Our metallurgy laboratories inspect polished metal sections all day, and levelling each one under an upright instrument wastes time.
We want an inverted metallurgical microscope, binocular, for seated users.

1. Volume is 1,000 a year. Factory cost is at most €1,200 each with optics, and tooling at most €100,000.
2. It fits a bench space 360 mm wide, 540 mm deep and 380 mm high, with the stage anywhere in its travel. Mass is at most 8.5 kg.
3. Specimens lie polished face down. They are 30 mm mounts and larger, up to 1.5 kg, no higher than 265 mm above the bench.
4. The specimen can be scanned at least 65 mm sideways and 35 mm fore and aft, with the hand near the bench.
5. It has four objectives, 5, 10, 20 and 50x, to our laboratory standard: RMS thread (20.32 x 0.706 mm), 24 mm barrels, 45 mm from shoulder to specimen, infinity-corrected for a 200 mm tube lens. Each position clicks.
6. It takes our 10x/20 eyepieces with 23.2 mm barrels, for 50 to 500x.
7. Either hand can focus. Stroke is at least 9 mm, one scale mark is at most 0.0025 mm, and focus mustn't sink when released.
8. Eye spacing adjusts from 55 to 67 mm, and one eye by ±5 dioptres. The line of sight is 40 to 55° above horizontal.
9. It offers bright field and crossed polarisers.
10. A C-mount camera up to 300 g (1 in x 32 thread, 17.526 mm from seat to sensor) works while the user looks.
11. Power comes from our 5 V, 1 A adapter with a 5.5/2.5 mm plug, centre positive. Brightness is adjustable.
12. Rooms are at 5 to 40 °C. Whatever touches the specimen lifts off without tools and withstands water and 70% ethanol.
13. A careless 10 N push on any knob or on the objective changer does no damage.

---

Two numbers set the proportions: the specimen can't lie above 265 mm, and the objectives need 45 mm beneath it. I put the stage surface at 237 mm, so an objective's shoulder sits at 192 mm in focus. Everything else has to fit below that, in front of it or behind it.

**What moves to focus**

Either the stage moves or the objectives do. The objectives with their lamp and mirror weigh about 15 N. A 1.5 kg specimen adds another 15 N if the stage moves, and the balance then changes with every sample. The objectives are infinity-corrected, so the light below them is parallel and they can rise without disturbing the image. I move the objectives and leave the stage fixed.

They ride on a 12 mm thick aluminium angle on a bought size 15 ball guide, with a 70 mm rail and a 59 mm runner. The lamp reaches far back from the guide, so I choose it for stiffness against tilting. A 5 mm pin in a slot limits travel to 10.6 mm, with 1.5 mm of that above focus.

At the top of the stroke the 50x tip could meet the specimen ring by 1.15 mm. I therefore specify a 50x with a nose that retreats 2 mm.

**Getting the image to a seated user**

The light goes down through the tube lens, meets a mirror near the floor and climbs the sloping arm at 48°. From lens to mirror is about 50 mm, and from mirror to head 260 mm. A single 200 mm lens would form its image partway up the arm. So I use a 100 mm tube lens, then a relay pair of 75 and 150 mm: 100 x 150/75 = 200 mm, which keeps the rated magnification. All three are catalogue doublets, because the cost target rules out special lenses.

An 18 mm splitter cube under the tube lens sends a share backwards to the camera, so both views work together.

For eye spacing, sliding the tubes apart would change the path length and upset focus. Instead both halves swing about the incoming beam, each eyepiece 43 mm from the hinge. Spacing is 2 x 43 x cos of the arm angle, with stops at 48 and 75 mm. To keep the eyepieces level over that range, the whole head swings by 27°. A pin under its right half runs in a slot in the head plate and allows 33°. One dioptre on a 25 mm eyepiece is 25²/1000 = 0.625 mm. The left ring moves 3.75 mm each way on a 9 mm lead helicoid, which is six dioptres in 150°.

**Coarse and fine on one axis**

A 20-tooth, module 0.5 pinion lifts the rack 31.4 mm a turn. On that alone, 0.0025 mm would be 0.0135 mm of movement at the rim of a 54 mm knob, which no hand can do. A second slide for fine focus would need another guide. I put reduction gears in the left coarse knob instead: (12/40)³ x 12/51 x 31.4 = 0.2 mm a turn. With 100 marks, each is 0.002 mm.

A 3 mm fine shaft runs through a tube that joins the coarse knobs, and the tube runs through the pinion shaft. Both hands get both controls.

The weight puts 15 N x 5 mm = 75 N mm on the pinion. A wave washer presses the left knob between a brass flange and an acetal washer with 40 N. At a friction of 0.2 and radii of 11.6 and 12.6 mm that holds about 190 N mm, and a ring tightens it.

If someone forces the coarse knob at a stop, the gears slip back once the fine knob's 5 N mm drag is overcome: 5/0.00635 = 790 N mm. That is 157 N on the rack. By the Lewis formula the pinion teeth see 157/(10 x 0.5 x 0.32), about 100 MPa. The narrower output pinion sees 77/(4.8 x 0.4 x 0.245), about 165 MPa. Both are C45 steel, which yields above 300 MPa.

**Four objectives under a moving plate**

With an upright turret, all four objectives would stand just under the stage. I lean its axis 18° to the right, so only the working one is upright. The opposite one leans 36° and its shoulder sits 11 mm lower. The turret is chromed brass on 56 balls, and a spring blade drops into four notches.

The stage is three milled aluminium plates on bought ball rails, and its base bridges arm and tower. Knobs on the plates would put the hand above 200 mm. I hang two coaxial knobs on a stalk at the right, 77 to 129 mm above the bench. The price is an arm on the top plate that carries the sideways rack and widens the instrument.

The specimen rests on a stainless insert in a stainless ring. Both lift out. The ring has an 80 mm opening and stands 0.5 mm above the top plate.

**Light and polarisers**

A 3 W LED shines forward through a collector, two filter sliders and an iris to a half mirror under the objective. The polariser sits in one slider. The analyser slides in above the carriage with a ball click at each end. I turn the lamp until the two are crossed, then lock it.

**Making a thousand**

The frame is one hollow A356 casting with walls of about 4 to 5 mm. Pressure die casting can't draw steel cores out of a cavity that runs through base, arm and tower. Splitting the frame would add a machined joint and a second costly die. Gravity die casting round one sand core suits the volume and the tooling limit. It needs draft, openings that support the core, and stock on the machined seats.

ABS mouldings cover the knobs and covers, with even walls and draft. Plates, blocks and carriers are milled from 6061, with inside corners that suit the cutter. Round parts are turned, gears are hobbed, racks milled, and the bottom plate and lids are laser-cut. Lenses, prisms, guides, eyepieces, objectives, plungers and electrical units are bought.

**Order of assembly**

Dimmer and jack go into the painted frame first, then the focus sleeve, pinion shaft, gears and knobs. The optics block, guide and carriage are built on a bench, enter from below on dowels, and the rack is set into mesh. Analyser, lamp and turret follow. The stage is built and its rails preloaded before it is screwed down. Head, camera port and covers come next, and the bottom plate with its circuit board closes the frame.

**Check against the brief**

1. Cost: neither parts nor tooling costed yet. The gravity-cast frame, catalogue lenses and small mouldings serve it.
2. Space: met. Stage and knobs take up 326 mm of width over the full travel. Depth is about 480 mm at the narrowest eye spacing, without a camera, and height about 340 mm. Swung right round, an eyepiece would reach about 383 mm. The pin in the head plate stops it at about 354 mm, whatever the eye spacing, and the depth stays below 490 mm. That leaves a camera and its plug 60 mm behind their seat; the laboratories must say whether theirs are shorter. Mass is estimated at 7 to 7.3 kg, to be weighed.
3. Specimen: height met at 237 mm. Stage sag under 1.5 kg is to be tested.
4. Scanning: met for specimens longer than 92 mm, which bridge the ring with the insert lifted out. The stage travels 75 x 40 mm, with its knobs near the bench. The corner of a 65 x 35 mm scan lies 36.9 mm from the centre, and the 5x view adds 2 mm. That makes 38.9 mm, within the 40 mm radius of the ring's opening; a 64 mm opening would cut it off by 6.9 mm. Smaller specimens lie on an insert. The fitted one has a round opening of 24 mm for 30 mm mounts, which leaves a 3 mm rim, still unseen. Two more go in the box, with 34 and 44 mm for 40 and 50 mm mounts and the same unseen rim. Whether that rim matters is still to be asked. A third has an opening of 72 x 44 mm with 5 mm corners, for shorter blocks more than 50 mm deep. It shows the full 65 x 35 mm even when it is set 3° out of square. Blocks between 65 x 35 and 78 x 50 mm need another insert, not drawn yet.
5. Objectives: threads and 45 mm distance met, and 24 mm barrels fit ports 25.5 mm apart. The click is to be tested.
6. Eyepieces and magnification: met, bore 23.25 mm and 50 to 500x.
7. Focus: met, 10.6 mm stroke and 0.002 mm a mark, from both sides. Holding is worked at 2.5 times the load and is to be tested. Nothing returns a lost focus position, and only 1.5 mm lies beyond focus.
8. Eyes: met, 48 to 75 mm, ±6 dioptres, 48°.
9. Bright field and polarisers: provided. Extinction is to be tested.
10. Camera: thread and distance met. The 25 mm lens stands 13.5 + 19 + 17.5 = 50 mm from the sensor, twice its focal length. A 3 N camera acting 40 mm out loads the 19 mm port bore with at most about 9 N, at its mouth.
11. Power: met, 0.7 A at 5 V, with a dimmer and a 5.5/2.5 mm socket wired centre positive.
12. Cleaning: met. The insert, ring and clip all lift off, and touch the specimen with stainless steel, which water and 70% ethanol don't attack. A specimen wider than the ring would also touch the fixed top plate if the two were flush, so the ring stands 0.5 mm proud and carries it alone. Its weight must lie over the ring, or it tips on to the plate. The plate is 5.5 mm thick instead of 6 mm for this. Its two 28 mm strips beside the opening, 134 mm between the rails, sag by about 0.014 mm under 15 N instead of 0.011 mm, which the focus takes up. Nothing is sealed, and the rear cover has open vents. The temperature range is to be tested.
13. Push: on the stalk, 10 N x 140 mm gives 34 MPa in its post. The worst place I find under a sideways push on a round knob is the thread of the lower scanning knob's shaft, at 10 N x 14.4 mm over a 2.4 mm root, about 106 MPa, where steel 303 yields at about 240. Met there by calculation; the changer and the other knobs are to be tested. The iris lever is open: unless its shoulder takes the load, 10 N x 19.2 mm on its 1.5 mm neck gives about 580 MPa, which bends C45. Before release the shoulder must be proved by a sum, or the neck enlarged.

**What comes next**

Settle the iris lever's neck, draw the missing insert, and ask the laboratories about the unseen rim and the length of their cameras. Cost the parts and tooling, build a first instrument, then weigh it and make the tests named above. The model below has only the fitted insert; the three for the box are the same disc with the openings in point 4.

design.py (build123d, millimetres) builds the pieces and their assembly, and ends with product, the parts list, where each made piece names the folder of its shop programs. Its other words: bodies: what moves as one, the first standing still; joins: how the copies of a body hold; joints: a tree, each at 0 in the pose drawn; after: joints that move first; stops: copies that meet at the end of a range; couples: gears, screws, belts and cables; followers: pushed along until they touch; springs: their two ends; order: each copy with the way it comes from, and how far; show: about six seconds of the product at work; along: threaded on before the wire is fixed; pushed: stays until it is moved on; bends: pressed aside as the other moves; limbs: a latch, tab or flap that bends as part of its piece; carries: the load of its use; yearly: how many are made in a year; spec: the ratings, loads, sizes and flows of such a product; turn: leaves its place by turning; lead: screwed in along its way; harnesses: wires and cables with their ends, holds and runs, cut to length. Part 1 of 4:

FILE: design.py
"""Inverted metallurgical microscope. The optical axis is z; the user sits at -y."""
from functools import cache
from math import acos, asin, atan2, cos, degrees, pi, radians, sin, sqrt, tan

from build123d import *


CUT, KEEP = Mode.SUBTRACT, Mode.INTERSECT
UP, DOWN, RIGHT, LEFT, BACK, FRONT = Rot(0, 0, 0), Rot(180, 0, 0), Rot(0, 90, 0), Rot(0, -90, 0), Rot(-90, 0, 0), Rot(90, 0, 0)
PITCH = {2: 0.4, 2.5: 0.45, 3: 0.5, 4: 0.7}
CLEAR = {2: 2.4, 2.5: 2.9, 3: 3.4, 4: 4.5}
CAP_HEAD = {2: 3.8, 3: 5.5, 4: 7}
PAN_HEAD = {2: (4, 1.6), 2.2: (4.2, 1.8), 2.5: (5, 2.1), 3: (5.6, 2.4)}
RUN, PRESS, WAVE = 0.05, 0.03, 0.9  # running play, interference, working height of the large wave washers
SMALL_PRESS = 0.015  # interference of the wheels' knurled seats
DOWEL = 0.02  # a pin's hole is reamed so much under if it is pressed, and over if it slips in


def spots(xs, ys, zs, facing=UP):
    """Places on a grid, each with its z pointing out of the work."""
    return [Pos(x, y, z) * facing for x in xs for y in ys for z in zs]


def sunk(places, depth):
    return [p * Pos(0, 0, -depth) for p in places]


def moved(frame, places):
    return [frame * p for p in places]


# Frame. Rows: z, the corners of the right side from front to back as (x, y), crown of the front and of the back.
WALL, FOOT_H, PLATE_T = 4, 4.5, 1.5  # wall and bottom plate
RIM_Z, SHELF_Z, STAGE_Z, TOWER_Z = FOOT_H + PLATE_T, 116, 216, 222
BASE = [(0, [(48.5, -109), (53.5, 100)], 5, 1), (120, [(44, -97.5), (45, 100)], 5, 1)]
LEDGE = STAGE_Z + 1
LOWER_ARM = [(0, [(51.5, -22), (54.5, 50)], 14, 4), (117, [(47, -95), (48, -21)], 13, 5), (LEDGE, [(39, -169), (39, -97)], 13, 5)]
UPPER_ARM = [(LEDGE, [(39, -169), (39, -117)], 13, 9), (277, [(30, -213.4), (32, -174)], 13, 9)]
ARM_ROOM = [(-12, [(47, -8), (48, 48)], 4, 4), (117, [(42, -89.5), (43, -27)], 1, 5), (204, [(35.5, -154), (35.5, -92)], 1, 5),
            (211, [(35, -159), (35, -119)], 1, 7), (250, [(30, -188), (31, -155)], 1, 9)]
TOWER = [(0, [(51.5, 35), (65.5, 87), (64, 156)], 1.5, 5), (70, [(51, 60), (63.5, 99), (58.5, 150)], 1.5, 5),
         (150, [(48.5, 79.5), (59, 105), (53, 143.5)], 1.5, 5), (228, [(46, 85.5), (54, 108.5), (48, 137.5)], 1.5, 5)]
HEEL = [(0, [(61, 78), (76.5, 185)], 1, 3), (68, [(55, 110), (56.5, 148.5)], 1, 3)]
TOE_Y = 180
WELL = (-38.5, 26.5, -24, 24)  # opening in the shelf, which the carriage fills: x0, x1, y0, y1
NICHE = [(0, SHELF_Z - 0.8), (0, 165), (-37, 165), (-37, 130), (WELL[2], SHELF_Z - 0.8)]  # (y, z) of the notch in the arm's back
NICHE_WALL = [(-20, 111), (-20, 150), (-41, 150), (-41, 128.5), (-25, 111)]
ARM_SEAT = Pos(0, -95, 117) * Rot(126.5, 0, 0)
ARM_COVER = (130, 42.5, 34.5, 10.5)  # length, half widths at its foot and head, crown
ARM_SCREWS = spots((-35.5, 35.5), [14], [2]) + spots((-27.5, 27.5), [121], [2])
REAR_SEAT = Pos(0, 150, 70) * Rot(-85.5, 0, 180)
REAR_COVER = (140, 50, 41, 7)
REAR_SCREWS = spots((-41, 41), [10], [2]) + spots((-34, 34), [131], [2])
SWITCH = Pos(0, 110, 2) * Rot(0, 0, 90)
PORT = Pos(0, 152, 89) * BACK
PORT_D, PORT_L, PORT_BORE, PORT_BOSS = 45, 19, 28, 19
PORT_SCREWS = [Rot(0, 0, a) * Pos(18.25, 0, PORT_L) for a in (30, 150, 270)]
PORT_LOCK = Pos(PORT_D / 2, 0, 14.5) * RIGHT
DIMMER = Pos(58.5, 115, 50) * RIGHT * Rot(0, 0, 90)
DIMMER_LOCK = Pos(0, -9, 7.5) * FRONT
JACK = Pos(0, 164, 35) * BACK
PLATE_SCREWS = spots((-40, 40), [-78], [FOOT_H], DOWN) + spots((-45, 45), [42], [FOOT_H], DOWN) + spots((-62, 62), [140], [FOOT_H], DOWN)
FEET = spots((-35, 35), [-98], [FOOT_H]) + spots((-64, 64), [163], [FOOT_H])
BOARD, BOARD_SIZE, BOARD_HOLES = Pos(0, 95, FOOT_H + 8), (60, 40, 1.6), spots((-26, 26), (-16, 16), [1.6])

# Optics block, focus guide and carriage
TUBE_ANGLE, HEAD_Y, HEAD_Z = 48, -174, 248
FOLD = Pos(0, 0, HEAD_Z + HEAD_Y * tan(radians(TUBE_ANGLE))) * Rot((90 - TUBE_ANGLE) / 2, 0, 0)
RISING = Pos(FOLD.position) * Rot(90 - TUBE_ANGLE, 0, 0)  # the beam up the arm
OPTICS_X, OPTICS_Y, OPTICS_Z, OPTICS_TOP, CUBE, LENS_D, LENS_T, LENS_Z = 15, 28, 23, 103, 18, 20, 5, 104
CHIMNEY_D, CHIMNEY_TOP, LIGHT_TUBE, ARM_TUBE, CAMERA_TUBE = 24, SHELF_Z - 1, 20, (-233, -135.5), (-129, -11)
OPTICS_LID_SCREWS = spots([OPTICS_X + 2], (-23, 23), (38, 99.5), RIGHT)
MIRROR_FLOOR, MIRROR_SCREW, KEY_ROOM = 41, Pos(0, 0, 35) * DOWN, 18
SPLITTER_POCKET = (-15.2, 15.2, PORT.position.Z - CUBE / 2, PORT.position.Z + CUBE / 2 + 1, -CUBE / 2)  # y0, y1, z0, z1 and the x of its floor
MIRROR_POCKET = (-18, 18, MIRROR_FLOOR, 68, -CUBE / 2 - 0.5)
TILT_SCREWS = [Rot(0, 0, a) * Pos(6.5, 0) * MIRROR_SCREW for a in (90, 210, 330)]
BAR_X, BAR_T = 47, 16
BAR_SCREWS, BAR_PINS = spots((-42.5, 42.5), (-21, 21), [OPTICS_Z - BAR_T], DOWN), spots((-42.5, 42.5), [0], [OPTICS_Z], DOWN)
OPTICS_SCREWS, OPTICS_PINS = spots((-9, 9), (-22, 22), [OPTICS_Z - BAR_T], DOWN), spots([0], (-22, 22), [OPTICS_Z], DOWN)
GUIDE, GUIDE_W, GUIDE_H, RUNNER_W = Pos(1 - OPTICS_X, 0, 68) * LEFT, 15, 16, 32
GUIDE_SCREWS = spots((-20, 20), [0], [5.5])
RUNNER = GUIDE * Pos(-5.3, 0, 0)
RUNNER_SCREWS = spots((-12.5, 12.5), (-12.5, 12.5), [GUIDE_H])
CARRIAGE_X, CARRIAGE_T, CARRIAGE_FOOT, CARRIAGE_FRONT, CARRIAGE_STEP, RUNNER_WALL, RUNNER_SEAT = -25, 12, 33, -42, 97, 7, 36
LIFT, DROP = 10.5, 0.1  # travel up and down; a face on the stage is in focus at 9
LIFT_STOP = Pos(-OPTICS_X, -22, 52) * LEFT

# Focus drive: the pinion shaft runs round a tube that joins both coarse knobs, and this round the fine shaft
FOCUS_Y, FOCUS_Z, PAD_X, SLEEVE_D, SHAFT_D, SHAFT_BORE, TUBE_D, TUBE_BORE, ROD = -52, 55.5, 52, 16, 11, 6.5, 6, 3.4, 3
FOCUS = Pos(0, FOCUS_Y, FOCUS_Z) * RIGHT
FOCUS_M, FOCUS_TEETH, RACK_W = 0.5, 20, 10
FOCUS_RACK = Location(Plane((CARRIAGE_X, FOCUS_Y + FOCUS_M * FOCUS_TEETH / 2, FOCUS_Z), (0, 0, 1), (1, 0, 0)))
FOCUS_RACK_SPAN, FOCUS_RACK_SCREWS = (-15.7, 6.3), spots((-11, 1.5), [-10], [RACK_W])
COARSE_D, COARSE_W, COARSE_X, FINE_D, FINE_W, KNOB_GAP = 54, 20, 58, 32, 18, 0.6
GEAR_X, CUP_NECK, SLEEVE_END, SLEEVE_KEY = -80, 5, 62, Pos(0, 8.6, PAD_X)
KEYWAYS = ((-63.5, 27, 3.2, 9), (PAD_X - 2, 12, 3.1, 7.05))  # in the sleeve, for the friction washer and the pin in the frame: middle, length, width, floor
GEARBOX = Pos(GEAR_X, FOCUS_Y, FOCUS_Z) * LEFT
GEAR_M, PINION_TEETH, WHEEL_TEETH, OUTPUT_TEETH, SHIFT, BACKLASH = 0.4, 12, 40, 51, 0.3, 0.03  # four pairs give 0.2 a turn, in the sense of the coarse knob
GEAR_W, GEAR_STEP, OUTPUT_W, ARBOR_D, HUB_D, JOURNAL_D, FLOAT = 1.5, 2, 5, 2, 3.5, 4, 0.1
GEAR_PLATE_Z, DISC_Z, THRUST_Z, SHIM_T = 4.8, 8.8, 16.5, 0.5
OUTPUT_Z, GEAR_Z = GEAR_PLATE_Z - 2 * FLOAT - OUTPUT_W, [DISC_Z + FLOAT + k * GEAR_STEP for k in (2, 1, 0)]
GEAR_ROOM, GEAR_ROOF = GEAR_M * (WHEEL_TEETH + 4), GEAR_Z[0] + GEAR_W + FLOAT
MESH, OUTPUT_MESH = (GEAR_M * (PINION_TEETH + count) / 2 for count in (WHEEL_TEETH, OUTPUT_TEETH))
ARBORS = [Pos(r * cos(a), r * sin(a)) for r, a in ((MESH, pi / 3), (MESH, 0), (OUTPUT_MESH, -acos(OUTPUT_MESH / 2 / MESH)))]
DISC_SCREWS = [Rot(0, 0, a) * Pos(16, 0, 16) for a in (115, 180, 255)]
SHAFT_ENDS, TUBE_END, KNOB_HUB = (GEAR_X - OUTPUT_Z - OUTPUT_W, 5), 71, (12, SLEEVE_END + 0.2, 74.5)
TUBE_BEARING = (6.02, SHAFT_ENDS[0], SHAFT_ENDS[0] + 12)  # the pinion shaft bears the greased coarse tube, and so centres the gears on its wheel
FINE_KNOBS = [p * Pos(0, 0, COARSE_W + KNOB_GAP) for p in (FOCUS * Pos(0, 0, COARSE_X), GEARBOX)]
FINE_NUT_Z, KNOB_INSERT, INSERT_HOLE, ROD_THREAD = 12.5, 6, 3.95, 12  # the fine and X knobs are screwed on their rods by heat-set inserts and locked by nuts
FINE_SPRING = KNOB_GAP - SHIM_T + FINE_NUT_Z - KNOB_INSERT
TENSION_X, TENSION_W = GEAR_X + CUP_NECK + 2 + WAVE, 15
TENSION_THREAD = (1, 12)  # it starts behind a counterbore, which passes over the sleeve's journal as the ring is tightened

# Reflector block, nosepiece and illuminator
BLOCK_X, BLOCK_Y, BLOCK_TOP, LAMP_Z, BEAM = 25, 22.5, 156, 137.5, 16
BLOCK_SCREWS = spots((-18, 11), (-17, 17), [SHELF_Z - CARRIAGE_T], DOWN)
LID_SCREWS = spots([BLOCK_X + 2], (-17.5, 17.5), [120.5], RIGHT)
HALF_MIRROR = Pos(0, 0, LAMP_Z) * Rot(-45, 0, 0)
ANALYSER_Z, ANALYSER_W, ANALYSER_T, ANALYSER_PUSH = SHELF_Z + 1.5, 25, 4, 17.5
DETENT_BALL, DETENT_STROKE = 2.5, 0.8  # ball plunger M4
CLICK, CLICK_PRELOAD, CLICK_NOTCH = Pos(0, -ANALYSER_W / 2 - 0.37, ANALYSER_Z + ANALYSER_T / 2) * BACK, 0.25, 1.1  # the analyser's detent
CLICK_HOLE, ANALYSER_STOP = Pos(0, -BLOCK_Y, CLICK.position.Z) * FRONT, Pos(0, BLOCK_Y, CLICK.position.Z) * BACK
TILT, PORT_R, SHOULDER_Z, TURRET_D, TURRET_SKIRT = 18, 18, 183, 64, -11.8
NOSE = Pos(0, 0, SHOULDER_Z) * Rot(0, TILT, 0) * Pos(PORT_R, 0, 0)
PORTS = [Rot(0, 0, a) * Pos(-PORT_R, 0, 0) * Rot(0, -TILT, 0) for a in (0, 90, 180, 270)]
RMS, RMS_PITCH = 20.32, 0.706  # RMS objective thread, 0.800 in x 36
PARFOCAL, POWERS = 45, {"50x": (1.95, 7), "5x": (16, 13), "10x": (18.5, 14), "20x": (8.35, 12)}  # working distance and nose
RACE_R, RACE_Z, BALL, BALLS, SEAT_Z = 27, -10.4, 2.5, 56, -14.8
BLADE_T, BLADE_W, BLADE_R, BLADE_ROOT = 0.4, 4, 1.6, 5.6  # the turret's detent blade
BLADE_FORM = ((9, 11.8), (41, 0.5), (-100, 1))  # each bend, and the straight after it
BLADE_CREST = Vector(14.73, 0, 1.915)  # centre of the last bend
BLADE, BLADE_SCREWS = NOSE * Pos(-30.9, -BLADE_CREST.X, SEAT_Z) * Rot(0, 0, 90), spots([-3], (-2.6, 2.6), [BLADE_T])
NOTCH_Z = SEAT_Z + BLADE_CREST.Z + (BLADE_R + BLADE_T) * sqrt(2)
SEAT_SCREWS = spots([-2], (-11, 11), [RACE_Z - 0.4])
WEDGE_SCREWS = spots([-19], (-9, 9), [BLOCK_TOP + 6])
LAMP, LAMP_D = Pos(0, BLOCK_Y, LAMP_Z) * BACK, 44
SPIGOT_D, LAMP_LOCKS = 24, [Pos(s * BLOCK_X, BLOCK_Y - 3.2, LAMP_Z) * side for s, side in ((1, RIGHT), (-1, LEFT))]
CONDENSER_LOCK = Rot(0, 0, -50) * Pos(14.75, 0, 11.5) * RIGHT
IRIS_Z, IRIS_SWING, IRIS_SET, SLIDER_Z, SLIDER_T, SLIDER_SEAT, LED_Z = 33, 33, 25, 52.5, 2.5, 12, 79
SLOTS, SLIDER_HALF, SLIDER_PULL = (SLIDER_Z - 2.2, SLIDER_Z + 2.2), 11.2, 19
SLIDER_CLICKS = [Pos(-LAMP_D / 2, y, z) * LEFT for y, z in zip((-2.5, -7.5), SLOTS)]
IRIS = LAMP * Pos(0, 0, IRIS_Z) * Rot(0, 0, -IRIS_SET)
IRIS_SLOT = LAMP_D * sin(radians(IRIS_SWING) + asin(3 / LAMP_D))
LED_NOTCHES = [Rot(0, 0, a) * Pos(9.5, 0, LED_Z - 1.6) * DOWN for a in range(30, 360, 60)]  # 20 mm star board: two take screws, one the leads
LED_SCREWS, LEAD_EXIT = LED_NOTCHES[::3], Pos(0, 10, LED_Z + 24)

# Stage; heights from the underside of its base
STAGE_W, STAGE_D, TRAVEL_X, TRAVEL_Y, SET_X, SET_Y = 180, 155, 75, 40, -28, -8
STAGE = Pos(0, 0, STAGE_Z)
MIDDLE, TOP = STAGE * Pos(0, SET_Y), STAGE * Pos(SET_X, SET_Y)
BASE_T, WEB_Z, WEB_TOP, TOP_Z, FACE_Z, TABLE_Z = 6, 6.5, 11.5, 15, 20.5, 21  # the ring stands proud of the top's face
BASE_FRONT, BASE_BACK = -106, 98
BASE_SCREWS = spots((-28, 28), (BASE_FRONT + 5.5, BASE_BACK - 6), [BASE_T])
RAIL_W, RAIL_H, RAIL_GAP, Y_RAIL_L, X_RAIL_L = 7, 4.5, 0.5, 146, 176  # ball guideways
RAIL_ROOM, RAIL_SHOULDER = 0.3, 1  # room behind each preloaded rail; height of the shoulder that locates the top's front rail
Y_RAIL_X, Y_RAIL_Z, X_RAIL_Y, X_RAIL_Z = 75, 3, 67, TOP_Z - RAIL_H
Y_RAILS = [Rot(0, 0, a) * Pos(0, Y_RAIL_X, Y_RAIL_Z) for a in (-90, 90)]
X_RAILS = [Rot(0, 0, a) * Pos(0, X_RAIL_Y, X_RAIL_Z) for a in (0, 180)]
MATE = Pos(0, 0, RAIL_H) * DOWN  # from a rail to its mate
RAIL_SCREWS = spots((-54, 0, 54), [-4.3], [1.8])
Y_FIXED, Y_MOVING, X_FIXED, X_MOVING = ([r * m * s for r in rails for s in RAIL_SCREWS] for rails in (Y_RAILS, X_RAILS) for m in (UP, MATE))
Y_PRELOAD = spots([STAGE_W / 2], (-15, 62), [5.5], RIGHT)
X_PRELOAD = spots((-62, 62), [STAGE_D / 2], [13.3], BACK)
KEY_HOLES = spots((-27, 27), [X_RAIL_Y + 4.3], [0], DOWN)  # the preloaded X rail is tightened through these
STOP_W = 14
X_STOPS = spots([s * (TRAVEL_X + STOP_W + CAP_HEAD[2]) / 2 for s in (-1, 1)], [STAGE_D / 2], [17.5], BACK)
STOP_SCREWS = spots((-4, 4), [STAGE_D / 2 + 4], [8.5], BACK)
Y_STOP = Pos(-45, -40, 0) * DOWN
RING_D, RING_T, INSERT_D, INSERT_T, INSERT_EYE = 113, 1.6, 86, 1, 24
SWING_X, SWING_Y, SWING_Z = 62, 49.5, 18.5  # room under the top for the 50x objective to swing out
POSTS = spots((46, -46), [53.5], [FACE_Z])
CLIP_FLAT, CLIP_R, CLIP_BEND, CLIP_T = 13, 165, 20, 0.4
CLIP_LAND = 6.5  # the sleeve bears only up to here, so that the bent leaf cocks it fast on the post
CLIP = TOP * POSTS[0] * Pos(0, 0, TABLE_Z - FACE_Z + CLIP_R * (1 - cos(radians(CLIP_BEND)))) * Rot(0, 0, 215)
STALK_X, STALK_Y, STALK_D, STALK_END = 112, -43.5, 8, -116
STALK = MIDDLE * Pos(STALK_X, STALK_Y)
STALK_ARM, FLANGE_D, FLANGE_TOP, FLANGE_NECK = 15, 27, 3.5, 11  # flange
FLANGE_SCREWS = [Rot(0, 0, a) * Pos(9.8, 0, 1) * DOWN for a in (60, 180, 300)]
STALK_LOCK = Pos(STALK_X + STALK_ARM, STALK_Y, 5.75) * RIGHT
X_TEETH, Y_TEETH, STAGE_RACK_T, Y_KNOB_Z, X_KNOB_Z, X_KNOB_L, X_SEAT = 17, 32, 3, -111, -139, 20, 12
X_SPRING = X_KNOB_L + KNOB_GAP - SHIM_T - X_SEAT
X_RACK = Pos(STALK_X - SET_X, STALK_Y - GEAR_M * X_TEETH / 2, TOP_Z - STAGE_RACK_T)
X_RACK_SPAN, X_RACK_SCREWS = (-70.4, 13.8), spots((-62, -28, 6), [-4.5], [0], DOWN)
Y_RACK = Pos(STALK_X - GEAR_M * Y_TEETH / 2, STALK_Y + SET_Y, -STAGE_RACK_T) * Rot(0, 0, -90)
Y_RACK_SPAN, Y_RACK_SCREWS = (-32.7, 20.1), spots((-3, 15), [-45], [0], DOWN)

# Head; z runs along the tubes from the end of the arm
HEAD = Pos(0, HEAD_Y, HEAD_Z) * Rot(90 - TUBE_ANGLE, 0, 0)
HEAD_PLATE, HEAD_BOSS = (-28, 28, -14, 18), 35
HEAD_SCREWS = spots((-23.5, 23.5), [13.5], [2])
REACH, KNUCKLE_R, HOUSING_Z, SPLIT_Z, HOUSING_TOP, PRISM = 43, 19, 2, 32, 62, 18
WIDE, NARROW = (degrees(acos(spacing / 2 / REACH)) for spacing in (75, 48))
RIGHT_HALF, LEFT_HALF = HEAD * Rot(0, 0, -WIDE), HEAD * Rot(0, 0, 180 + WIDE)
COVER_X = KNUCKLE_R * tan(radians(NARROW))
PRISM_Z, PRISM_ROOM, PIVOT_SEAT, SHELF_T = (8, 38.3), PRISM / 2 + 6.15, 3, 5
RELAY_Z, HEAD_LENS_Z = -128.2, -47.9  # the image lies 10 under the eyepiece seats; the relay lens is set by 2 either way, then cemented
COVER_SCREWS = [p for y, facing in ((KNUCKLE_R, BACK), (-KNUCKLE_R, FRONT)) for p in spots([32.5], [y], (7, 58), facing)]
HINGE_STOP = Pos(-14.5, 0, SPLIT_Z)
SWING_STOP, HEAD_SWING = Pos(-16, 0, HOUSING_Z) * DOWN, [WIDE - NARROW - 3, 3]  # the eyepieces can be levelled at every spacing, with 3 degrees to spare
SOCKET, SOCKET_D = Pos(REACH, 0, HOUSING_TOP), 27
CENTRING = [SOCKET * Rot(0, 0, a) * Pos(SOCKET_D / 2, 0, -SHELF_T / 2) * RIGHT for a in (0, 115, -115)]  # these screws collimate an eyepiece tube by 0.6 each way
EYEPIECE_D, DIOPTRE, RING_TOP = 23.2, 3.75, 36.5  # 23.2 eyepiece standard; 3.75 is six dioptres
RING_LOCK = Pos(0, 0, 20) * LEFT
HELIX_D, HELIX_LEAD, HELIX_STARTS, HELIX_DEPTH, HELIX_TIP, HELIX_ANGLE, HELIX_Z = 28, 9, 6, 0.8, 0.55, 30, 22  # the helicoid
INDEX_ANGLE, INDEX_Z, INDEX_L = 105, 15, 15
DIOPTRE_TURN = 360 * DIOPTRE / HELIX_LEAD
TICK_L, TICKS = 2.5, [Rot(0, 0, INDEX_ANGLE + k * DIOPTRE_TURN / 6) * Pos(16.8, 0, 18) * DOWN for k in range(-6, 7)]  # one a dioptre; that of zero is longer


# Features, used inside BuildPart
def rounds(*steps, at=UP, mode=Mode.ADD):
    """Cylinders (d, z0, z1) on the z axis of a place."""
    for d, z0, z1 in steps:
        with Locations(at * Pos(0, 0, (z0 + z1) / 2)):
            Cylinder(d / 2, abs(z1 - z0), mode=mode)


def turned(*profile, at=UP, mode=Mode.ADD):
    """A revolved outline of (d, z), or (d, z, corner radius)."""
    with BuildSketch(Plane(at * Plane.XZ.location)) as outline:
        Polygon(*[(d / 2, z) for d, z, *_ in profile], align=None)
        for d, z, r in (corner for corner in profile if len(corner) == 3):
            fillet(outline.vertices().sort_by_distance((d / 2, z))[0], r)
    revolve(outline.sketch, Axis.Z.located(at), mode=mode)


def block(x0, x1, y0, y1, z0, z1, r=0, at=UP, mode=Mode.ADD):
    prism([(x0, y0), (x1, y0), (x1, y1), (x0, y1)], z0, z1, r, at, mode)


def prism(corners, z0, z1, r=0, at=UP, mode=Mode.ADD, taper=0):
    with BuildSketch(Plane(at).offset(z0)) as outline:
        Polygon(*corners, align=None)
        if r:
            fillet(outline.vertices(), r)
    extrude(outline.sketch, z1 - z0, dir=Plane(at).z_dir, taper=taper, mode=mode)


def slot(length, width, z0, z1, at=UP, mode=CUT):
    with BuildSketch(Plane(at).offset(z0)) as outline:
        SlotOverall(length, width)
    extrude(outline.sketch, z1 - z0, mode=mode)


def holes(places, d, depth, above=0):
    with Locations(*sunk(places, (depth - above) / 2)):
        Cylinder(d / 2, depth + above, mode=CUT)


def tapped(places, d, depth):
    """Blind threads, drilled two pitches deeper."""
    holes(places, d, depth)
    holes(places, d - PITCH[d], depth + 2 * PITCH[d])


def counterbored(places, d, depth):
    holes(places, CLEAR[d], depth)
    holes(places, CAP_HEAD[d] + 0.5, d)


def countersunk(places, d, depth):
    with Locations(*places):
        CounterSinkHole(CLEAR[d] / 2, 1.12 * d, depth, 90)


def flutes(d, count, r, deep, z0, z1, draft=1):
    """Grip grooves along a knob that narrows by its draft from z0 on."""
    with Locations(*[Rot(0, 0, (k + 0.5) * 360 / count) * Pos(d / 2 + r - deep, 0, z0) * Rot(0, -draft, 0) * Pos(0, 0, (z1 - z0) / 2) for k in range(count)]):
        Cylinder(r, z1 - z0 + 1, mode=CUT)


def teeth(module, count, z0, z1, shift=0):
    """A 20 degree involute gear with a tooth on +x."""
    pitch, angle = module * count / 2, radians(20)
    base, root, tip = pitch * cos(angle), pitch + module * (shift - 1.25), pitch + module * (shift + 1)
    start = max(base, root)
    half = (pi * module / 2 + 2 * shift * module * tan(angle) - BACKLASH) / (2 * pitch) + tan(angle) - angle

    def flank(k, side, r):
        roll = acos(min(base / r, 1))
        a = 2 * pi * k / count + side * (half - tan(roll) + roll)
        return r * cos(a), r * sin(a)

    with BuildSketch(Plane.XY.offset(z0)) as outline:
        with BuildLine():
            edges = []
            for k in range(count):
                for side in (-1, 1):
                    edges.append(Edge.make_three_point_arc(*[flank(k, side, r) for r in (start, (start + tip) / 2, tip)]))
                    if root < base:
                        edges.append(Edge.make_line(flank(k, side, root), flank(k, side, base)))
                edges += [Edge.make_line(flank(k, -1, tip), flank(k, 1, tip)), Edge.make_line(flank(k, 1, root), flank(k + 1, -1, root))]
            add(Wire(edges))
        make_face()
    extrude(outline.sketch, z1 - z0, dir=(0, 0, 1))


def rack_gaps(module, span, width):
    """Rack teeth that point to +y from the pitch line y = 0, with a gap at x = 0."""
    pitch, slope = pi * module, tan(radians(20))
    half = pitch / 4 + BACKLASH / 2
    with BuildSketch() as gaps:
        with Locations(*[(k * pitch, 0) for k in range(round(span[0] / pitch), round(span[1] / pitch) + 1)]):
            Polygon(*[(s * (half + y * module * slope), y * module) for s, y in ((-1, -1.25), (1, -1.25), (1, 1.25), (-1, 1.25))], align=None)
    extrude(gaps.sketch, width, mode=CUT)


# Frame
def section(z, side, front, back, radii, wall=0):
    side = [(x - wall, y + wall * ((k == 0) - (k == len(side) - 1))) for k, (x, y) in enumerate(side)]
    with BuildSketch(Plane.XY.offset(z)) as outline:
        with BuildLine():
            for s in (1, -1):
                Polyline(*[(s * x, y) for x, y in side])
            for (x, y), crown in ((side[0], -front), (side[-1], 1 if wall else back)):
                ThreePointArc((x, y), (0, y + crown), (-x, y))
        make_face()
        for end in (0, -1):
            fillet(outline.vertices().group_by(Axis.Y)[end], radii[end])
    return outline.sketch


def lofted(rows, radii, wall=0, ruled=True):
    return loft([section(*row, radii, wall) for row in rows], ruled=ruled, mode=Mode.PRIVATE)


def gable(at, y0=-250, y1=250):
    """All that lies over a roof that falls by the die's draft to both sides of x = 0."""
    with BuildPart() as roof:
        prism([(0, 0), (100, -2.6), (100, 60), (-100, 60), (-100, -2.6)], -y1, -y0, at=at * FRONT)
    return roof.part


@cache
def frame_outside():
    with BuildPart() as body:
        add(lofted(TOWER, (3, 8), ruled=False) - gable(Pos(0, 0, TOWER_Z)))
        fillet([e for e in body.edges() if e.center().Z > TOWER_Z - 2 and abs(e.center().X) > 1], 2.5)
        add(lofted(BASE, (8, 8)) - gable(Pos(0, 0, SHELF_Z - 1)))
        add(lofted(LOWER_ARM, (3, 6)))
        add(lofted(UPPER_ARM, (3, 6)))
        add(lofted(HEEL, (3, 6)) - gable(Pos(0, TOE_Y + 1, 0) * BACK))
        rounds((36, -PAD_X - 1, PAD_X + 1), at=FOCUS)
    return body.part


@cache
def frame_room():
    """The hollow with its windows, which one sand core forms"""
    with BuildPart() as room:
        add(lofted(BASE, (4, 4), WALL) - gable(Pos(0, 0, SHELF_Z - 1 - WALL)))
        add(lofted(ARM_ROOM, (4, 4)) - gable(HEAD * Pos(0, 0, -13)))
        add(lofted(TOWER, (3, 4), WALL, ruled=False) - gable(Pos(0, 0, TOWER_Z - WALL)))
        add(lofted(HEEL, (3, 3), WALL + 1))
        rounds((27, -90, -8), at=HEAD)
        block(-60, 60, 80, BASE_BACK + 4, STAGE_Z - WALL, 240, mode=CUT)
        rounds((24, -WALL, 15), at=JACK, mode=CUT)
        rounds((44, -10, 5), at=PORT, mode=CUT)
        rounds((16, -5, 12), (28, -15, -5), at=PORT)
        block(-14, 14, -22, 14, 0, 15, 5, DIMMER, CUT)
        rounds((22, -8, 0), at=DIMMER)
        rounds((20, -15, -WALL), (10, -WALL, 1.5), (15.5, 1.5, 22), at=JACK)
        for s in (-1, 1):
            rounds((27, s * 43, s * 60), at=FOCUS, mode=CUT)
        for screws, z0, z1 in ((PLATE_SCREWS, -15, RIM_Z + 10), (BAR_SCREWS + BAR_PINS, OPTICS_Z - 1.5, OPTICS_Z + 8), (BASE_SCREWS, STAGE_Z - 11, STAGE_Z)):
            for x, y, _ in (p.position for p in screws):
                slot(25, 9, z0, z1, Pos(x + 8 * x / abs(x), y))
        prism(NICHE_WALL, -50, 50, at=Plane.YZ.location, mode=CUT)
        prism(NICHE, WELL[0], -WELL[0], at=Plane.YZ.location)
        block(*WELL, 95, 165, 3)
        slot(LAMP_D + 4 + LIFT, LAMP_D + 4, 40, 75, LAMP * Pos(0, -LIFT / 2) * Rot(0, 0, 90), Mode.ADD)
        prism([(-28, 24), (0, 22), (28, 24), (22, 112), (0, 114), (-22, 112)], -8, 25, 5, ARM_SEAT)
        prism([(-32, 45), (0, 43), (32, 45), (28, 126), (0, 128), (-28, 126)], -10, 20, 5, REAR_SEAT)
    return room.part


@cache
def make_frame():
    with BuildPart() as frame:
        add(frame_outside())
        add(frame_room(), mode=CUT)
        block(-99, 99, -150, 200, -20, RIM_Z, mode=CUT)
        block(-60, 60, -60, 60, 0, 60, at=HEAD, mode=CUT)
        block(-80, 80, BASE_FRONT - 0.5, BASE_BACK + 0.5, STAGE_Z, 240, mode=CUT)
        block(-70, 70, 0, ARM_COVER[0], 0, 30, at=ARM_SEAT, mode=CUT)
        with BuildPart(mode=CUT):
            block(-80, 80, 0, REAR_COVER[0], 0, 30, at=REAR_SEAT)
            slot(2 * PORT_BOSS + PORT_D - 1, PORT_D - 1, -1, 31, REAR_SEAT * Rot(0, 0, 90))
        holes([PORT], PORT_D + 1, 0, 10)
        holes([PORT], LIGHT_TUBE + 1, 14)
        block(-STOP_W, STOP_W, 80, BASE_BACK + 6, TOWER_Z - 1, 240, 6.1, mode=CUT)  # room for the stage stop
        block(-BAR_X - 0.5, BAR_X + 0.5, -OPTICS_Y - 1, OPTICS_Y + 1, RIM_Z, OPTICS_Z, 4.5, mode=CUT)
        block(*HEAD_PLATE, -4, 1, 4.5, HEAD, CUT)
        rounds((2 * KNUCKLE_R, -4, 1), (HEAD_BOSS, -16, 0), at=HEAD, mode=CUT)
        rounds((SLEEVE_D, -60, 60), (38, PAD_X, 60), (38, -60, -PAD_X), at=FOCUS, mode=CUT)
        holes([FOCUS * SLEEVE_KEY], 3 - DOWEL, 10)
        holes(BAR_PINS, 4 + DOWEL, 10)
        rounds((7.3, -1, 10), (21, WALL, 15), at=DIMMER, mode=CUT)
        rounds((3, -1, 10), at=DIMMER * Pos(7.8, 0), mode=CUT)
        rounds((12.2, -6, 0), (18, 0, 15), at=JACK, mode=CUT)
        tapped(sunk(PLATE_SCREWS, PLATE_T), 3, 6)
        holes(sunk(BAR_SCREWS, BAR_T), 4, 10)
        tapped(moved(STAGE, sunk(BASE_SCREWS, BASE_T)), 4, 7.5)
        tapped(moved(HEAD, sunk(HEAD_SCREWS, 6)), 3, 6.5)
        tapped(moved(PORT, sunk(PORT_SCREWS, PORT_L)), 3, 6)
        holes(moved(ARM_SEAT, sunk(ARM_SCREWS, 2)) + moved(REAR_SEAT, sunk(REAR_SCREWS, 2)), 3, 6)
    return frame.part


def cover_shell(length, foot, head, crown, screws):
    """A crowned 2 mm shell with sunken screw seats."""
    def skin(less):
        with BuildPart() as body:
            for y, half in ((-1, foot + 1), (length + 1, head + 1)):
                with BuildSketch(Plane.XZ.offset(-y)):
                    with BuildLine():
                        arc = ThreePointArc((half, 2 - less), (0, crown - less), (-half, 2 - less))
                        Polyline(arc @ 1, (-half, -3), (half, -3), arc @ 0)
                    make_face()
            loft()
            prism([(less - foot, less + 0.3), (foot - less, less + 0.3), (head - less, length - less - 0.3), (less - head, length - less - 0.3)], 0, 12, 4 - less, mode=KEEP, taper=2)
        return body.part

    with BuildPart() as hollow:
        add(skin(2))
        for p in screws:
            turned((0, -2), (9.5, -2), (10.5, 10), (0, 10), at=p, mode=CUT)
    with BuildPart() as shell:
        add(skin(0))
        add(hollow.part, mode=CUT)
        for p in screws:
            turned((0, -2), (CLEAR[3], -2), (CLEAR[3], 0), (6.5, 0), (7.5, 10), (0, 10), at=p, mode=CUT)
    return shell.part


def make_arm_cover():
    return cover_shell(*ARM_COVER, ARM_SCREWS)


def rear_cover_openings():
    with BuildPart() as openings:
        slot(90, PORT_D + 3, -1, 12, Pos(0, -2) * Rot(0, 0, 90), Mode.ADD)
        block(-9.7, 9.7, -6.5, 6.5, -8, 5, at=SWITCH)
        for y in range(56, 92, 7):  # vents behind the heat sink
            slot(44, 3, -1, 12, Pos(0, y), Mode.ADD)
    return openings.part


def make_rear_cover():
    with BuildPart() as cover:
        add(cover_shell(*REAR_COVER, REAR_SCREWS))
        prism([(-14, -11), (14, -11), (14, 11), (-14, 11)], -2, 4, 3, SWITCH, taper=-2)
        prism([(-12, -9), (12, -9), (12, 9), (-12, 9)], 0, 6, 1, SWITCH, CUT, -2)
        add(rear_cover_openings(), mode=CUT)
    return cover.part


def make_bottom_plate():
    side = [(20, -111.5), (46, -107), (50, 45), (62, 90), (74.5, 180)]
    with BuildPart() as plate:
        prism(side + [(-x, y) for x, y in reversed(side)], FOOT_H, RIM_Z, 6)
        holes(PLATE_SCREWS, CLEAR[3], PLATE_T)
        holes(spots([0], (-40, 40), [RIM_Z]), 4, PLATE_T)  # drains
        holes(moved(BOARD, BOARD_HOLES), 4.2, 12)
    return plate.part


def make_port_flange():
    with BuildPart() as flange:
        rounds((PORT_D, 0, PORT_L))
        chamfer(flange.edges().sort_by(Axis.Z)[-1], 0.8)
        rounds((PORT_BORE, 0, PORT_L), mode=CUT)
        counterbored(PORT_SCREWS, 3, PORT_L)
        holes([PORT_LOCK], 4, 10)
    return flange.part


def make_camera_adapter():
    with BuildPart() as adapter:
        rounds((LIGHT_TUBE - 2 - RUN, -17, 0), (PORT_BORE - RUN, 0, PORT_L), (24, PORT_L, PORT_L + 1.2))
        rounds((25.4, PORT_L + 1.2, PORT_L + 4))  # C-mount, 1 in x 32
        rounds((12.6, -17, -11), (11, -11, 2), (18, 2, PORT_L + 4), mode=CUT)
    return adapter.part


def make_light_tube(z0, z1):  # its free end stands in a port of the optics block
    with BuildPart() as tube:
        rounds((LIGHT_TUBE, z0, z1))
        rounds((LIGHT_TUBE - 2, z0, z1), mode=CUT)
    return tube.part


def make_camera_tube():
    return make_light_tube(*CAMERA_TUBE)


def make_arm_tube():
    return make_light_tube(*ARM_TUBE)


def make_board():
    with BuildPart() as board:
        block(-BOARD_SIZE[0] / 2, BOARD_SIZE[0] / 2, -BOARD_SIZE[1] / 2, BOARD_SIZE[1] / 2, 0, BOARD_SIZE[2])
        holes(BOARD_HOLES, 3.2, 2)
    return board.part


def dimmer_knob_body():
    with BuildPart() as knob:
        turned((0, 3), (9, 3), (9.4, 13, 0.6), (13, 13, 0.6), (15.4, 0), (19, 0), (16.5, 14), (14.5, 15), (10, 15), (9.5, 14.6), (0, 14.6))
        prism([(-2.2, -7.7), (2.2, -7.7), (2.2, -3), (-2.2, -3)], 13.2, 3.5, taper=1)
        flutes(19, 24, 0.7, 0.3, 0, 14, 5.1)
        with BuildSketch():
            Circle(3.22)
            with Locations((0, -3.72)):
                Rectangle(8, 4, mode=CUT)
        extrude(amount=13, taper=0.55, mode=CUT)
    return knob.part


def make_dimmer_knob():
    with BuildPart() as knob:
        add(dimmer_knob_body())
        holes([DIMMER_LOCK], 2, 8)
    return knob.part


# Optics block and focus carriage
def make_optics_bar():
    with BuildPart() as bar:
        block(-BAR_X, BAR_X, -OPTICS_Y, OPTICS_Y, OPTICS_Z - BAR_T, OPTICS_Z, 5)
        rounds((KEY_ROOM, 0, OPTICS_Z), mode=CUT)
        counterbored(BAR_SCREWS + OPTICS_SCREWS, 4, BAR_T)
        holes([p * DOWN for p in BAR_PINS + OPTICS_PINS], 4 - DOWEL, 6)
    return bar.part


def make_optics_block():
    with BuildPart() as body:
        block(-OPTICS_X, OPTICS_X, -OPTICS_Y, OPTICS_Y, OPTICS_Z, OPTICS_TOP)
        rounds((CHIMNEY_D, OPTICS_TOP, CHIMNEY_TOP))
        for pocket in (SPLITTER_POCKET, MIRROR_POCKET):
            block(*pocket, OPTICS_X, 6.1, Plane.YZ.location, CUT)
        rounds((BEAM, 65, LENS_Z), (LENS_D + 0.1, LENS_Z, CHIMNEY_TOP), (KEY_ROOM, OPTICS_Z, MIRROR_SCREW.position.Z), mode=CUT)
        rounds((BEAM, 8, 26), (LIGHT_TUBE + 1, 26, 60), at=RISING, mode=CUT)
        rounds((BEAM, 10, 21), (LIGHT_TUBE + 1, 21, OPTICS_Y), at=Pos(0, 0, PORT.position.Z) * BACK, mode=CUT)
        block(-50, 50, -GUIDE_W / 2, GUIDE_W / 2 + 0.5, 0, 2, at=GUIDE, mode=CUT)  # the rail lies against the front shoulder
        tapped(sunk(OPTICS_SCREWS, BAR_T), 4, 9.5)
        tapped(sunk(OPTICS_LID_SCREWS, 2), 3, 7)
        holes(moved(GUIDE, sunk(GUIDE_SCREWS, 5.5)) + TILT_SCREWS, 3, 6)
        holes([MIRROR_SCREW], CLEAR[3], 6)
        holes(OPTICS_PINS, 4 + DOWEL, 6)
        holes([LIFT_STOP], 5 - DOWEL, 8)
    return body.part


def make_optics_lid():
    with BuildPart() as lid:
        block(-OPTICS_Y, OPTICS_Y, 33, OPTICS_TOP, OPTICS_X, OPTICS_X + 2, 1, Plane.YZ.location)
        holes(OPTICS_LID_SCREWS, CLEAR[3], 2)
    return lid.part


def make_mirror_mount():
    """One screw draws it down on three set screws, which collimate the fold mirror from below."""
    with BuildPart() as mount:
        block(-8, 8, -10, 10, MIRROR_FLOOR + 1, 60)
        block(-20, 20, -20, 20, -3, 20, at=FOLD, mode=CUT)
        tapped([Pos(0, 0, MIRROR_FLOOR + 1) * DOWN], 3, 6)
    return mount.part


def make_carriage():
    """An angle whose ledge carries the reflector block, fills the well and slides over the tube lens's chimney."""
    back = CARRIAGE_X - CARRIAGE_T
    with BuildPart() as angle:
        block(back, BLOCK_X, CARRIAGE_FRONT, BLOCK_Y, CARRIAGE_FOOT, SHELF_Z)
        block(CARRIAGE_X, BLOCK_X, CARRIAGE_FRONT, BLOCK_Y, CARRIAGE_FOOT, SHELF_Z - CARRIAGE_T, mode=CUT)
        block(back, BLOCK_X, CARRIAGE_FRONT, -BLOCK_Y, CARRIAGE_STEP, SHELF_Z, mode=CUT)
        rounds((CHIMNEY_D + 1, 100, SHELF_Z), mode=CUT)
        block(-40, RUNNER_SEAT, -RUNNER_W / 2, RUNNER_W / 2 + 0.5, 0, GUIDE_H, 6.1, RUNNER, CUT)  # the runner lies against the front shoulder
        holes(moved(RUNNER, RUNNER_SCREWS), CLEAR[3], 0, RUNNER_WALL)
        holes(moved(RUNNER, sunk(RUNNER_SCREWS, -RUNNER_WALL)), 6, 4.4)
        countersunk(BLOCK_SCREWS, 4, CARRIAGE_T)
        tapped(moved(FOCUS_RACK, sunk(FOCUS_RACK_SCREWS, RACK_W)), 3, 7)
        slot(LIFT + DROP + 5, 5.4, 0, 30, LIFT_STOP * Pos((DROP - LIFT) / 2, 0))
    return angle.part


def make_focus_rack():
    with BuildPart() as rack:
        block(*FOCUS_RACK_SPAN, -14.5, FOCUS_M, 0, RACK_W)
        rack_gaps(FOCUS_M, FOCUS_RACK_SPAN, RACK_W)
        holes(FOCUS_RACK_SCREWS, CLEAR[3], RACK_W)
    return rack.part


# Focus drive; z runs along the shafts
def make_focus_sleeve():
    floor = GEAR_X + CUP_NECK - 2.5
    with BuildPart() as sleeve:
        rounds((26, floor - 2, floor), (20 - RUN, floor, TENSION_X), (18.4, TENSION_X, TENSION_X + 2), (20, TENSION_X + 2, -PAD_X),
               (SLEEVE_D - RUN, -PAD_X, PAD_X - 2), (12.4, PAD_X - 2, PAD_X), (14, PAD_X, SLEEVE_END))
        rounds((SHAFT_D, -90, SHAFT_ENDS[1] + 1), (SHAFT_D - 0.2, 0, SHAFT_ENDS[1] + 1.5), (TUBE_D, 0, SLEEVE_END), mode=CUT)
        block(-10, 10, 3.5, 10, CARRIAGE_X - 1, CARRIAGE_X + RACK_W + 1, mode=CUT)  # window for the rack
        for z, *size in KEYWAYS:
            slot(*size, 11, Pos(0, 0, z) * BACK * Rot(0, 0, 90))
    return sleeve.part


def make_pinion_shaft():
    end, z0, z1 = GEAR_X - OUTPUT_Z, CARRIAGE_X - 0.5, CARRIAGE_X + RACK_W + 0.5
    with BuildPart() as shaft:
        teeth(FOCUS_M, FOCUS_TEETH, z0, z1)
        rounds((SHAFT_D - RUN, z0, z1), mode=KEEP)
        rounds((10 + PRESS, SHAFT_ENDS[0], end), (SHAFT_D - RUN, end, z0 - 9), (8.6, z0 - 9, z1 + 9), (SHAFT_D - RUN, z1 + 9, SHAFT_ENDS[1]))
        chamfer(shaft.edges().sort_by(Axis.Z)[0], 0.3)
        rounds(TUBE_BEARING, (SHAFT_BORE, TUBE_BEARING[2], SHAFT_ENDS[1]), mode=CUT)
    return shaft.part


def make_coarse_tube():
    with BuildPart() as tube:
        rounds((TUBE_D, GEAR_X - DISC_Z, GEAR_X - GEAR_PLATE_Z), (TUBE_D - RUN, GEAR_X - GEAR_PLATE_Z, SLEEVE_END), (TUBE_D, SLEEVE_END, TUBE_END - 1.5), (5.3, SLEEVE_END, TUBE_END))
        rounds((TUBE_BORE, -90, TUBE_END), mode=CUT)
    return tube.part


def make_coarse_hub():  # screwed home on the tube's end, it is also the fine shaft's bearing
    with BuildPart() as hub:
        rounds(KNOB_HUB)
        chamfer(hub.edges().sort_by(Axis.Z)[-1], 0.5)
        rounds((TUBE_D, SLEEVE_END, TUBE_END - 0.75), (5.5, SLEEVE_END, TUBE_END), (ROD + RUN, TUBE_END, 80), mode=CUT)
    return hub.part


def make_fine_shaft():
    reach = COARSE_W + KNOB_GAP + FINE_NUT_Z + 3.6
    with BuildPart() as shaft:
        rounds((ROD, GEAR_X - reach, COARSE_X + reach))
        chamfer(shaft.edges().filter_by(GeomType.CIRCLE), 0.3)
    return shaft.part


def make_fine_pinion():  # its neck meets the coarse tube before its teeth can reach the second wheel
    with BuildPart() as pinion:
        teeth(GEAR_M, PINION_TEETH, GEAR_Z[0], THRUST_Z, SHIFT)
        rounds((3.95, DISC_Z + 2 * FLOAT, GEAR_Z[0]))
        rounds((ROD + 0.02, DISC_Z, THRUST_Z), mode=CUT)
    return pinion.part


def make_reduction_pinion():
    with BuildPart() as pinion:
        teeth(GEAR_M, PINION_TEETH, 0, GEAR_STEP, SHIFT)
        rounds((HUB_D + SMALL_PRESS, 1, GEAR_STEP + GEAR_W))
        chamfer(pinion.edges().sort_by(Axis.Z)[-1], 0.15)
        rounds((ARBOR_D + RUN, 0, 6), mode=CUT)
    return pinion.part


def make_reduction_wheel(count=WHEEL_TEETH, bore=HUB_D, width=GEAR_W):
    with BuildPart() as wheel:
        teeth(GEAR_M, count, 0, width, -SHIFT)
        rounds((bore, 0, width), mode=CUT)
    return wheel.part


def make_gear_spacer():
    return make_round(HUB_D, GEAR_STEP, ARBOR_D + 0.1)


def make_output_pinion():  # runs in both the gear plate and the gear disc
    with BuildPart() as pinion:
        teeth(GEAR_M, PINION_TEETH, OUTPUT_Z + 2 * FLOAT, GEAR_PLATE_Z - FLOAT, SHIFT)
        rounds((JOURNAL_D - RUN, 1, GEAR_Z[2]), (HUB_D + SMALL_PRESS, 1, GEAR_Z[2] + GEAR_W))
        chamfer(pinion.edges().sort_by(Axis.Z)[-1], 0.15)
        rounds((ROD - RUN, 1, GEAR_ROOF + 2.5))
        chamfer(pinion.edges().sort_by(Axis.Z)[-1], 0.3)
    return pinion.part


def make_output_wheel():
    return make_reduction_wheel(OUTPUT_TEETH, 10, OUTPUT_W)


def make_gear_plate():
    with BuildPart() as plate:
        rounds((39, GEAR_PLATE_Z, DISC_Z))
        for places, d in (([UP], TUBE_D - RUN), (ARBORS[:2], ARBOR_D + DOWEL), (ARBORS[2:], JOURNAL_D)):
            holes(places, d, 0, DISC_Z)
        holes(DISC_SCREWS, 2.4, COARSE_W)
    return plate.part


def make_gear_knob():
    """The left coarse knob, a cup that carries the reduction gears."""
    floor = 2.5 - CUP_NECK
    with BuildPart() as knob:
        turned((20.2, -CUP_NECK), (37.6, -CUP_NECK), (38, 0), (COARSE_D - 0.5, 0), (COARSE_D, 15), (49, 15), (48.4, 2.5, 1), (33.4, 2.5), (33, floor), (20.2, floor))
        flutes(COARSE_D - 0.5, 40, 1.2, 0.7, 0, 15, -1)
        for x, y, _ in (p.position for p in DISC_SCREWS):
            turned((0, floor), (5.2, floor), (4.8, GEAR_PLATE_Z), (1.75, GEAR_PLATE_Z), (1.75, -1), (0, -1), at=Pos(x, y))
    return knob.part


def make_gear_disc():
    with BuildPart() as disc:
        turned((0, DISC_Z), (48.5, DISC_Z), (48.5, 16), (36, COARSE_W), (0, COARSE_W))
        rounds((ROD + RUN, DISC_Z, COARSE_W), (6.5, DISC_Z, THRUST_Z + SHIM_T), mode=CUT)
        holes(ARBORS, GEAR_ROOM, 0, GEAR_ROOF)
        holes(ARBORS[:2], ARBOR_D + DOWEL, 0, GEAR_ROOF + 3)
        holes(ARBORS[2:], ROD, 0, GEAR_ROOF + 3)
        holes(DISC_SCREWS, 2.4, COARSE_W)
        holes(DISC_SCREWS, 4.6, 0, 6)
    return disc.part


def make_coarse_knob():
    bore, z0, z1 = KNOB_HUB[0] - RUN, KNOB_HUB[1] - COARSE_X, KNOB_HUB[2] - COARSE_X
    with BuildPart() as knob:
        turned((49, 0), (COARSE_D, 0), (COARSE_D - 0.5, 15), (48.5, 16), (36, COARSE_W), (5.3, COARSE_W), (5.3, z1 + 2), (bore, z1), (bore, z0),
               (16.5, z0), (17, 17.5, 0.8), (35, 17.5, 2), (48.4, 13.5, 1))
        flutes(COARSE_D, 40, 1.2, 0.7, 0, 16)
    return knob.part


def make_fine_knob():
    seat = FINE_NUT_Z - KNOB_INSERT
    with BuildPart() as knob:
        turned((27, 0), (FINE_D, 0), (FINE_D - 1.8, FINE_W - 1), (FINE_D - 3.8, FINE_W), (22.8, FINE_W), (22.6, FINE_W - 1), (10.4, FINE_W - 1), (10, FINE_NUT_Z, 0.5),
               (INSERT_HOLE, FINE_NUT_Z), (INSERT_HOLE, seat), (8.4, seat), (8.8, 10.5, 0.5), (13.8, 10.5, 1), (14.2, 15, 0.7), (25.2, 15, 0.8))
        flutes(FINE_D, 100, 0.25, 0.15, 0, 4)  # ticks of 0.002
    return knob.part


def make_knob_cap():
    return make_round(21.6, 1)


def make_fine_spring():  # its 8 N give the fine knobs 5 N mm of drag, so that the gears slip at 0.8 N m at a focus stop
    return make_round(4.8, FINE_SPRING, 3.6)


def make_tension_ring():
    with BuildPart() as ring:
        rounds((38, 0, TENSION_W))
        chamfer(ring.edges().filter_by(GeomType.CIRCLE), 1)
        rounds((20.5, 0, TENSION_THREAD[0]), (20, *TENSION_THREAD), (30, TENSION_THREAD[1], TENSION_W), mode=CUT)
    return ring.part


def make_friction_washer():
    with BuildPart() as washer:
        rounds((30, 0, 2))
        rounds((20.3, 0, 2), mode=CUT)
        block(-1.4, 1.4, 9.2, 12, 0, 2)
    return washer.part

# Reflector block and nosepiece
def make_reflector_block():
    with BuildPart() as body:
        block(-BLOCK_X, BLOCK_X, -BLOCK_Y, BLOCK_Y, SHELF_Z, BLOCK_TOP)
        rounds((BEAM, SHELF_Z, BLOCK_TOP), mode=CUT)
        rounds((SPIGOT_D, -6.5, 0), (BEAM, -BLOCK_Y, 0), at=LAMP, mode=CUT)
        block(-16, 16, -1, 8, -12, BLOCK_X, 4.2, HALF_MIRROR * Plane.YZ.location, CUT)
        block(-30, 30, -9, 9, SHELF_Z, ANALYSER_Z, mode=CUT)
        block(-30, 30, -ANALYSER_W / 2, ANALYSER_W / 2, ANALYSER_Z, ANALYSER_Z + ANALYSER_T, mode=CUT)
        tapped(sunk(BLOCK_SCREWS, CARRIAGE_T) + sunk(WEDGE_SCREWS, 6), 4, 9.1)
        tapped(sunk(LID_SCREWS, 2), 3, 7)
        holes(LAMP_LOCKS, 3, 14)
        holes([ANALYSER_STOP], 3, 11)
        tapped([CLICK_HOLE], 4, 9.9)
    return body.part


def make_block_lid():
    with BuildPart() as lid:
        block(-BLOCK_Y, BLOCK_Y, SHELF_Z, BLOCK_TOP, BLOCK_X, BLOCK_X + 2, 1, Plane.YZ.location)
        block(0, 30, -ANALYSER_W / 2 - 0.3, ANALYSER_W / 2 + 0.3, SHELF_Z, ANALYSER_Z + ANALYSER_T + 0.3, mode=CUT)
        holes(LID_SCREWS, CLEAR[3], 2)
    return lid.part


def make_analyser_slider():
    half, thick = ANALYSER_W / 2 - 0.05, ANALYSER_T - 0.1
    with BuildPart() as slider:
        side = [(-9.5, half), (56, half), (66, 4), (78, 4)]
        prism([(x, -y) for x, y in side] + side[::-1], 0, thick, 3.5)
        holes(spots((0, ANALYSER_PUSH), [0], [thick]), 14.5, thick)
        holes([Pos(ANALYSER_PUSH, 0, thick)], 16.1, 2)
        holes(spots((0, ANALYSER_PUSH), [-half], [thick]), CLICK_NOTCH, thick)  # notches for the detent
        block(-1.5, ANALYSER_PUSH + 1.5, half - 3, 20, 0, thick, 1.6, mode=CUT)  # its ends meet the stop screw
    return slider.part


def make_nosepiece_wedge():
    with BuildPart() as wedge:
        block(-BLOCK_X, 24, -21, 15, BLOCK_TOP, BLOCK_TOP + 19)
        block(-60, 60, -30, 30, SEAT_Z, 20, at=NOSE, mode=CUT)
        rounds((BEAM, BLOCK_TOP, 180), mode=CUT)
        holes(WEDGE_SCREWS, CLEAR[4], 6)
        holes(WEDGE_SCREWS, 7.5, 0, 20)
        holes(moved(NOSE, SEAT_SCREWS), 3, 20)
        holes([NOSE * Pos(0, 0, SEAT_Z)], 4, 1.5)
        tapped(moved(BLADE, sunk(BLADE_SCREWS, BLADE_T)), 2, 4.5)
    return wedge.part


def make_detent_blade():  # stiff along the turret's rim, so that it indexes without play
    with BuildPart() as blade:
        with BuildLine(Plane.XZ) as path:
            leg = Line((-1, BLADE_T / 2), (0, BLADE_T / 2))
            for angle, straight in BLADE_FORM:
                bend = JernArc(leg @ 1, leg % 1, BLADE_R + BLADE_T / 2, angle)
                leg = Line(bend @ 1, bend @ 1 + straight * (bend % 1))
        with BuildSketch(Plane.YZ.offset(-1)):
            Rectangle(BLADE_W, BLADE_T, align=(Align.CENTER, Align.MIN))
        sweep(path=path.line)
        block(-BLADE_ROOT, -0.6, -5, 5, 0, BLADE_T, 1)
        holes(BLADE_SCREWS, CLEAR[2], BLADE_T)
    return blade.part


def race():
    """The two V grooves that the turret's balls run in."""
    v = BALL / sqrt(2)
    turned((2 * (RACE_R - v), RACE_Z), (2 * RACE_R, RACE_Z - v), (2 * (RACE_R + v), RACE_Z), (2 * RACE_R, RACE_Z + v), mode=CUT)


def make_turret_seat():
    with BuildPart() as seat:
        turned((3, SEAT_Z), (54, SEAT_Z), (57.2, SEAT_Z + 2), (57.2, RACE_Z - 0.4), (3, RACE_Z - 0.4))
        race()
        holes([Pos(-14, 0, RACE_Z)], 18, 6)
        countersunk(SEAT_SCREWS, 3, 5)
    return seat.part
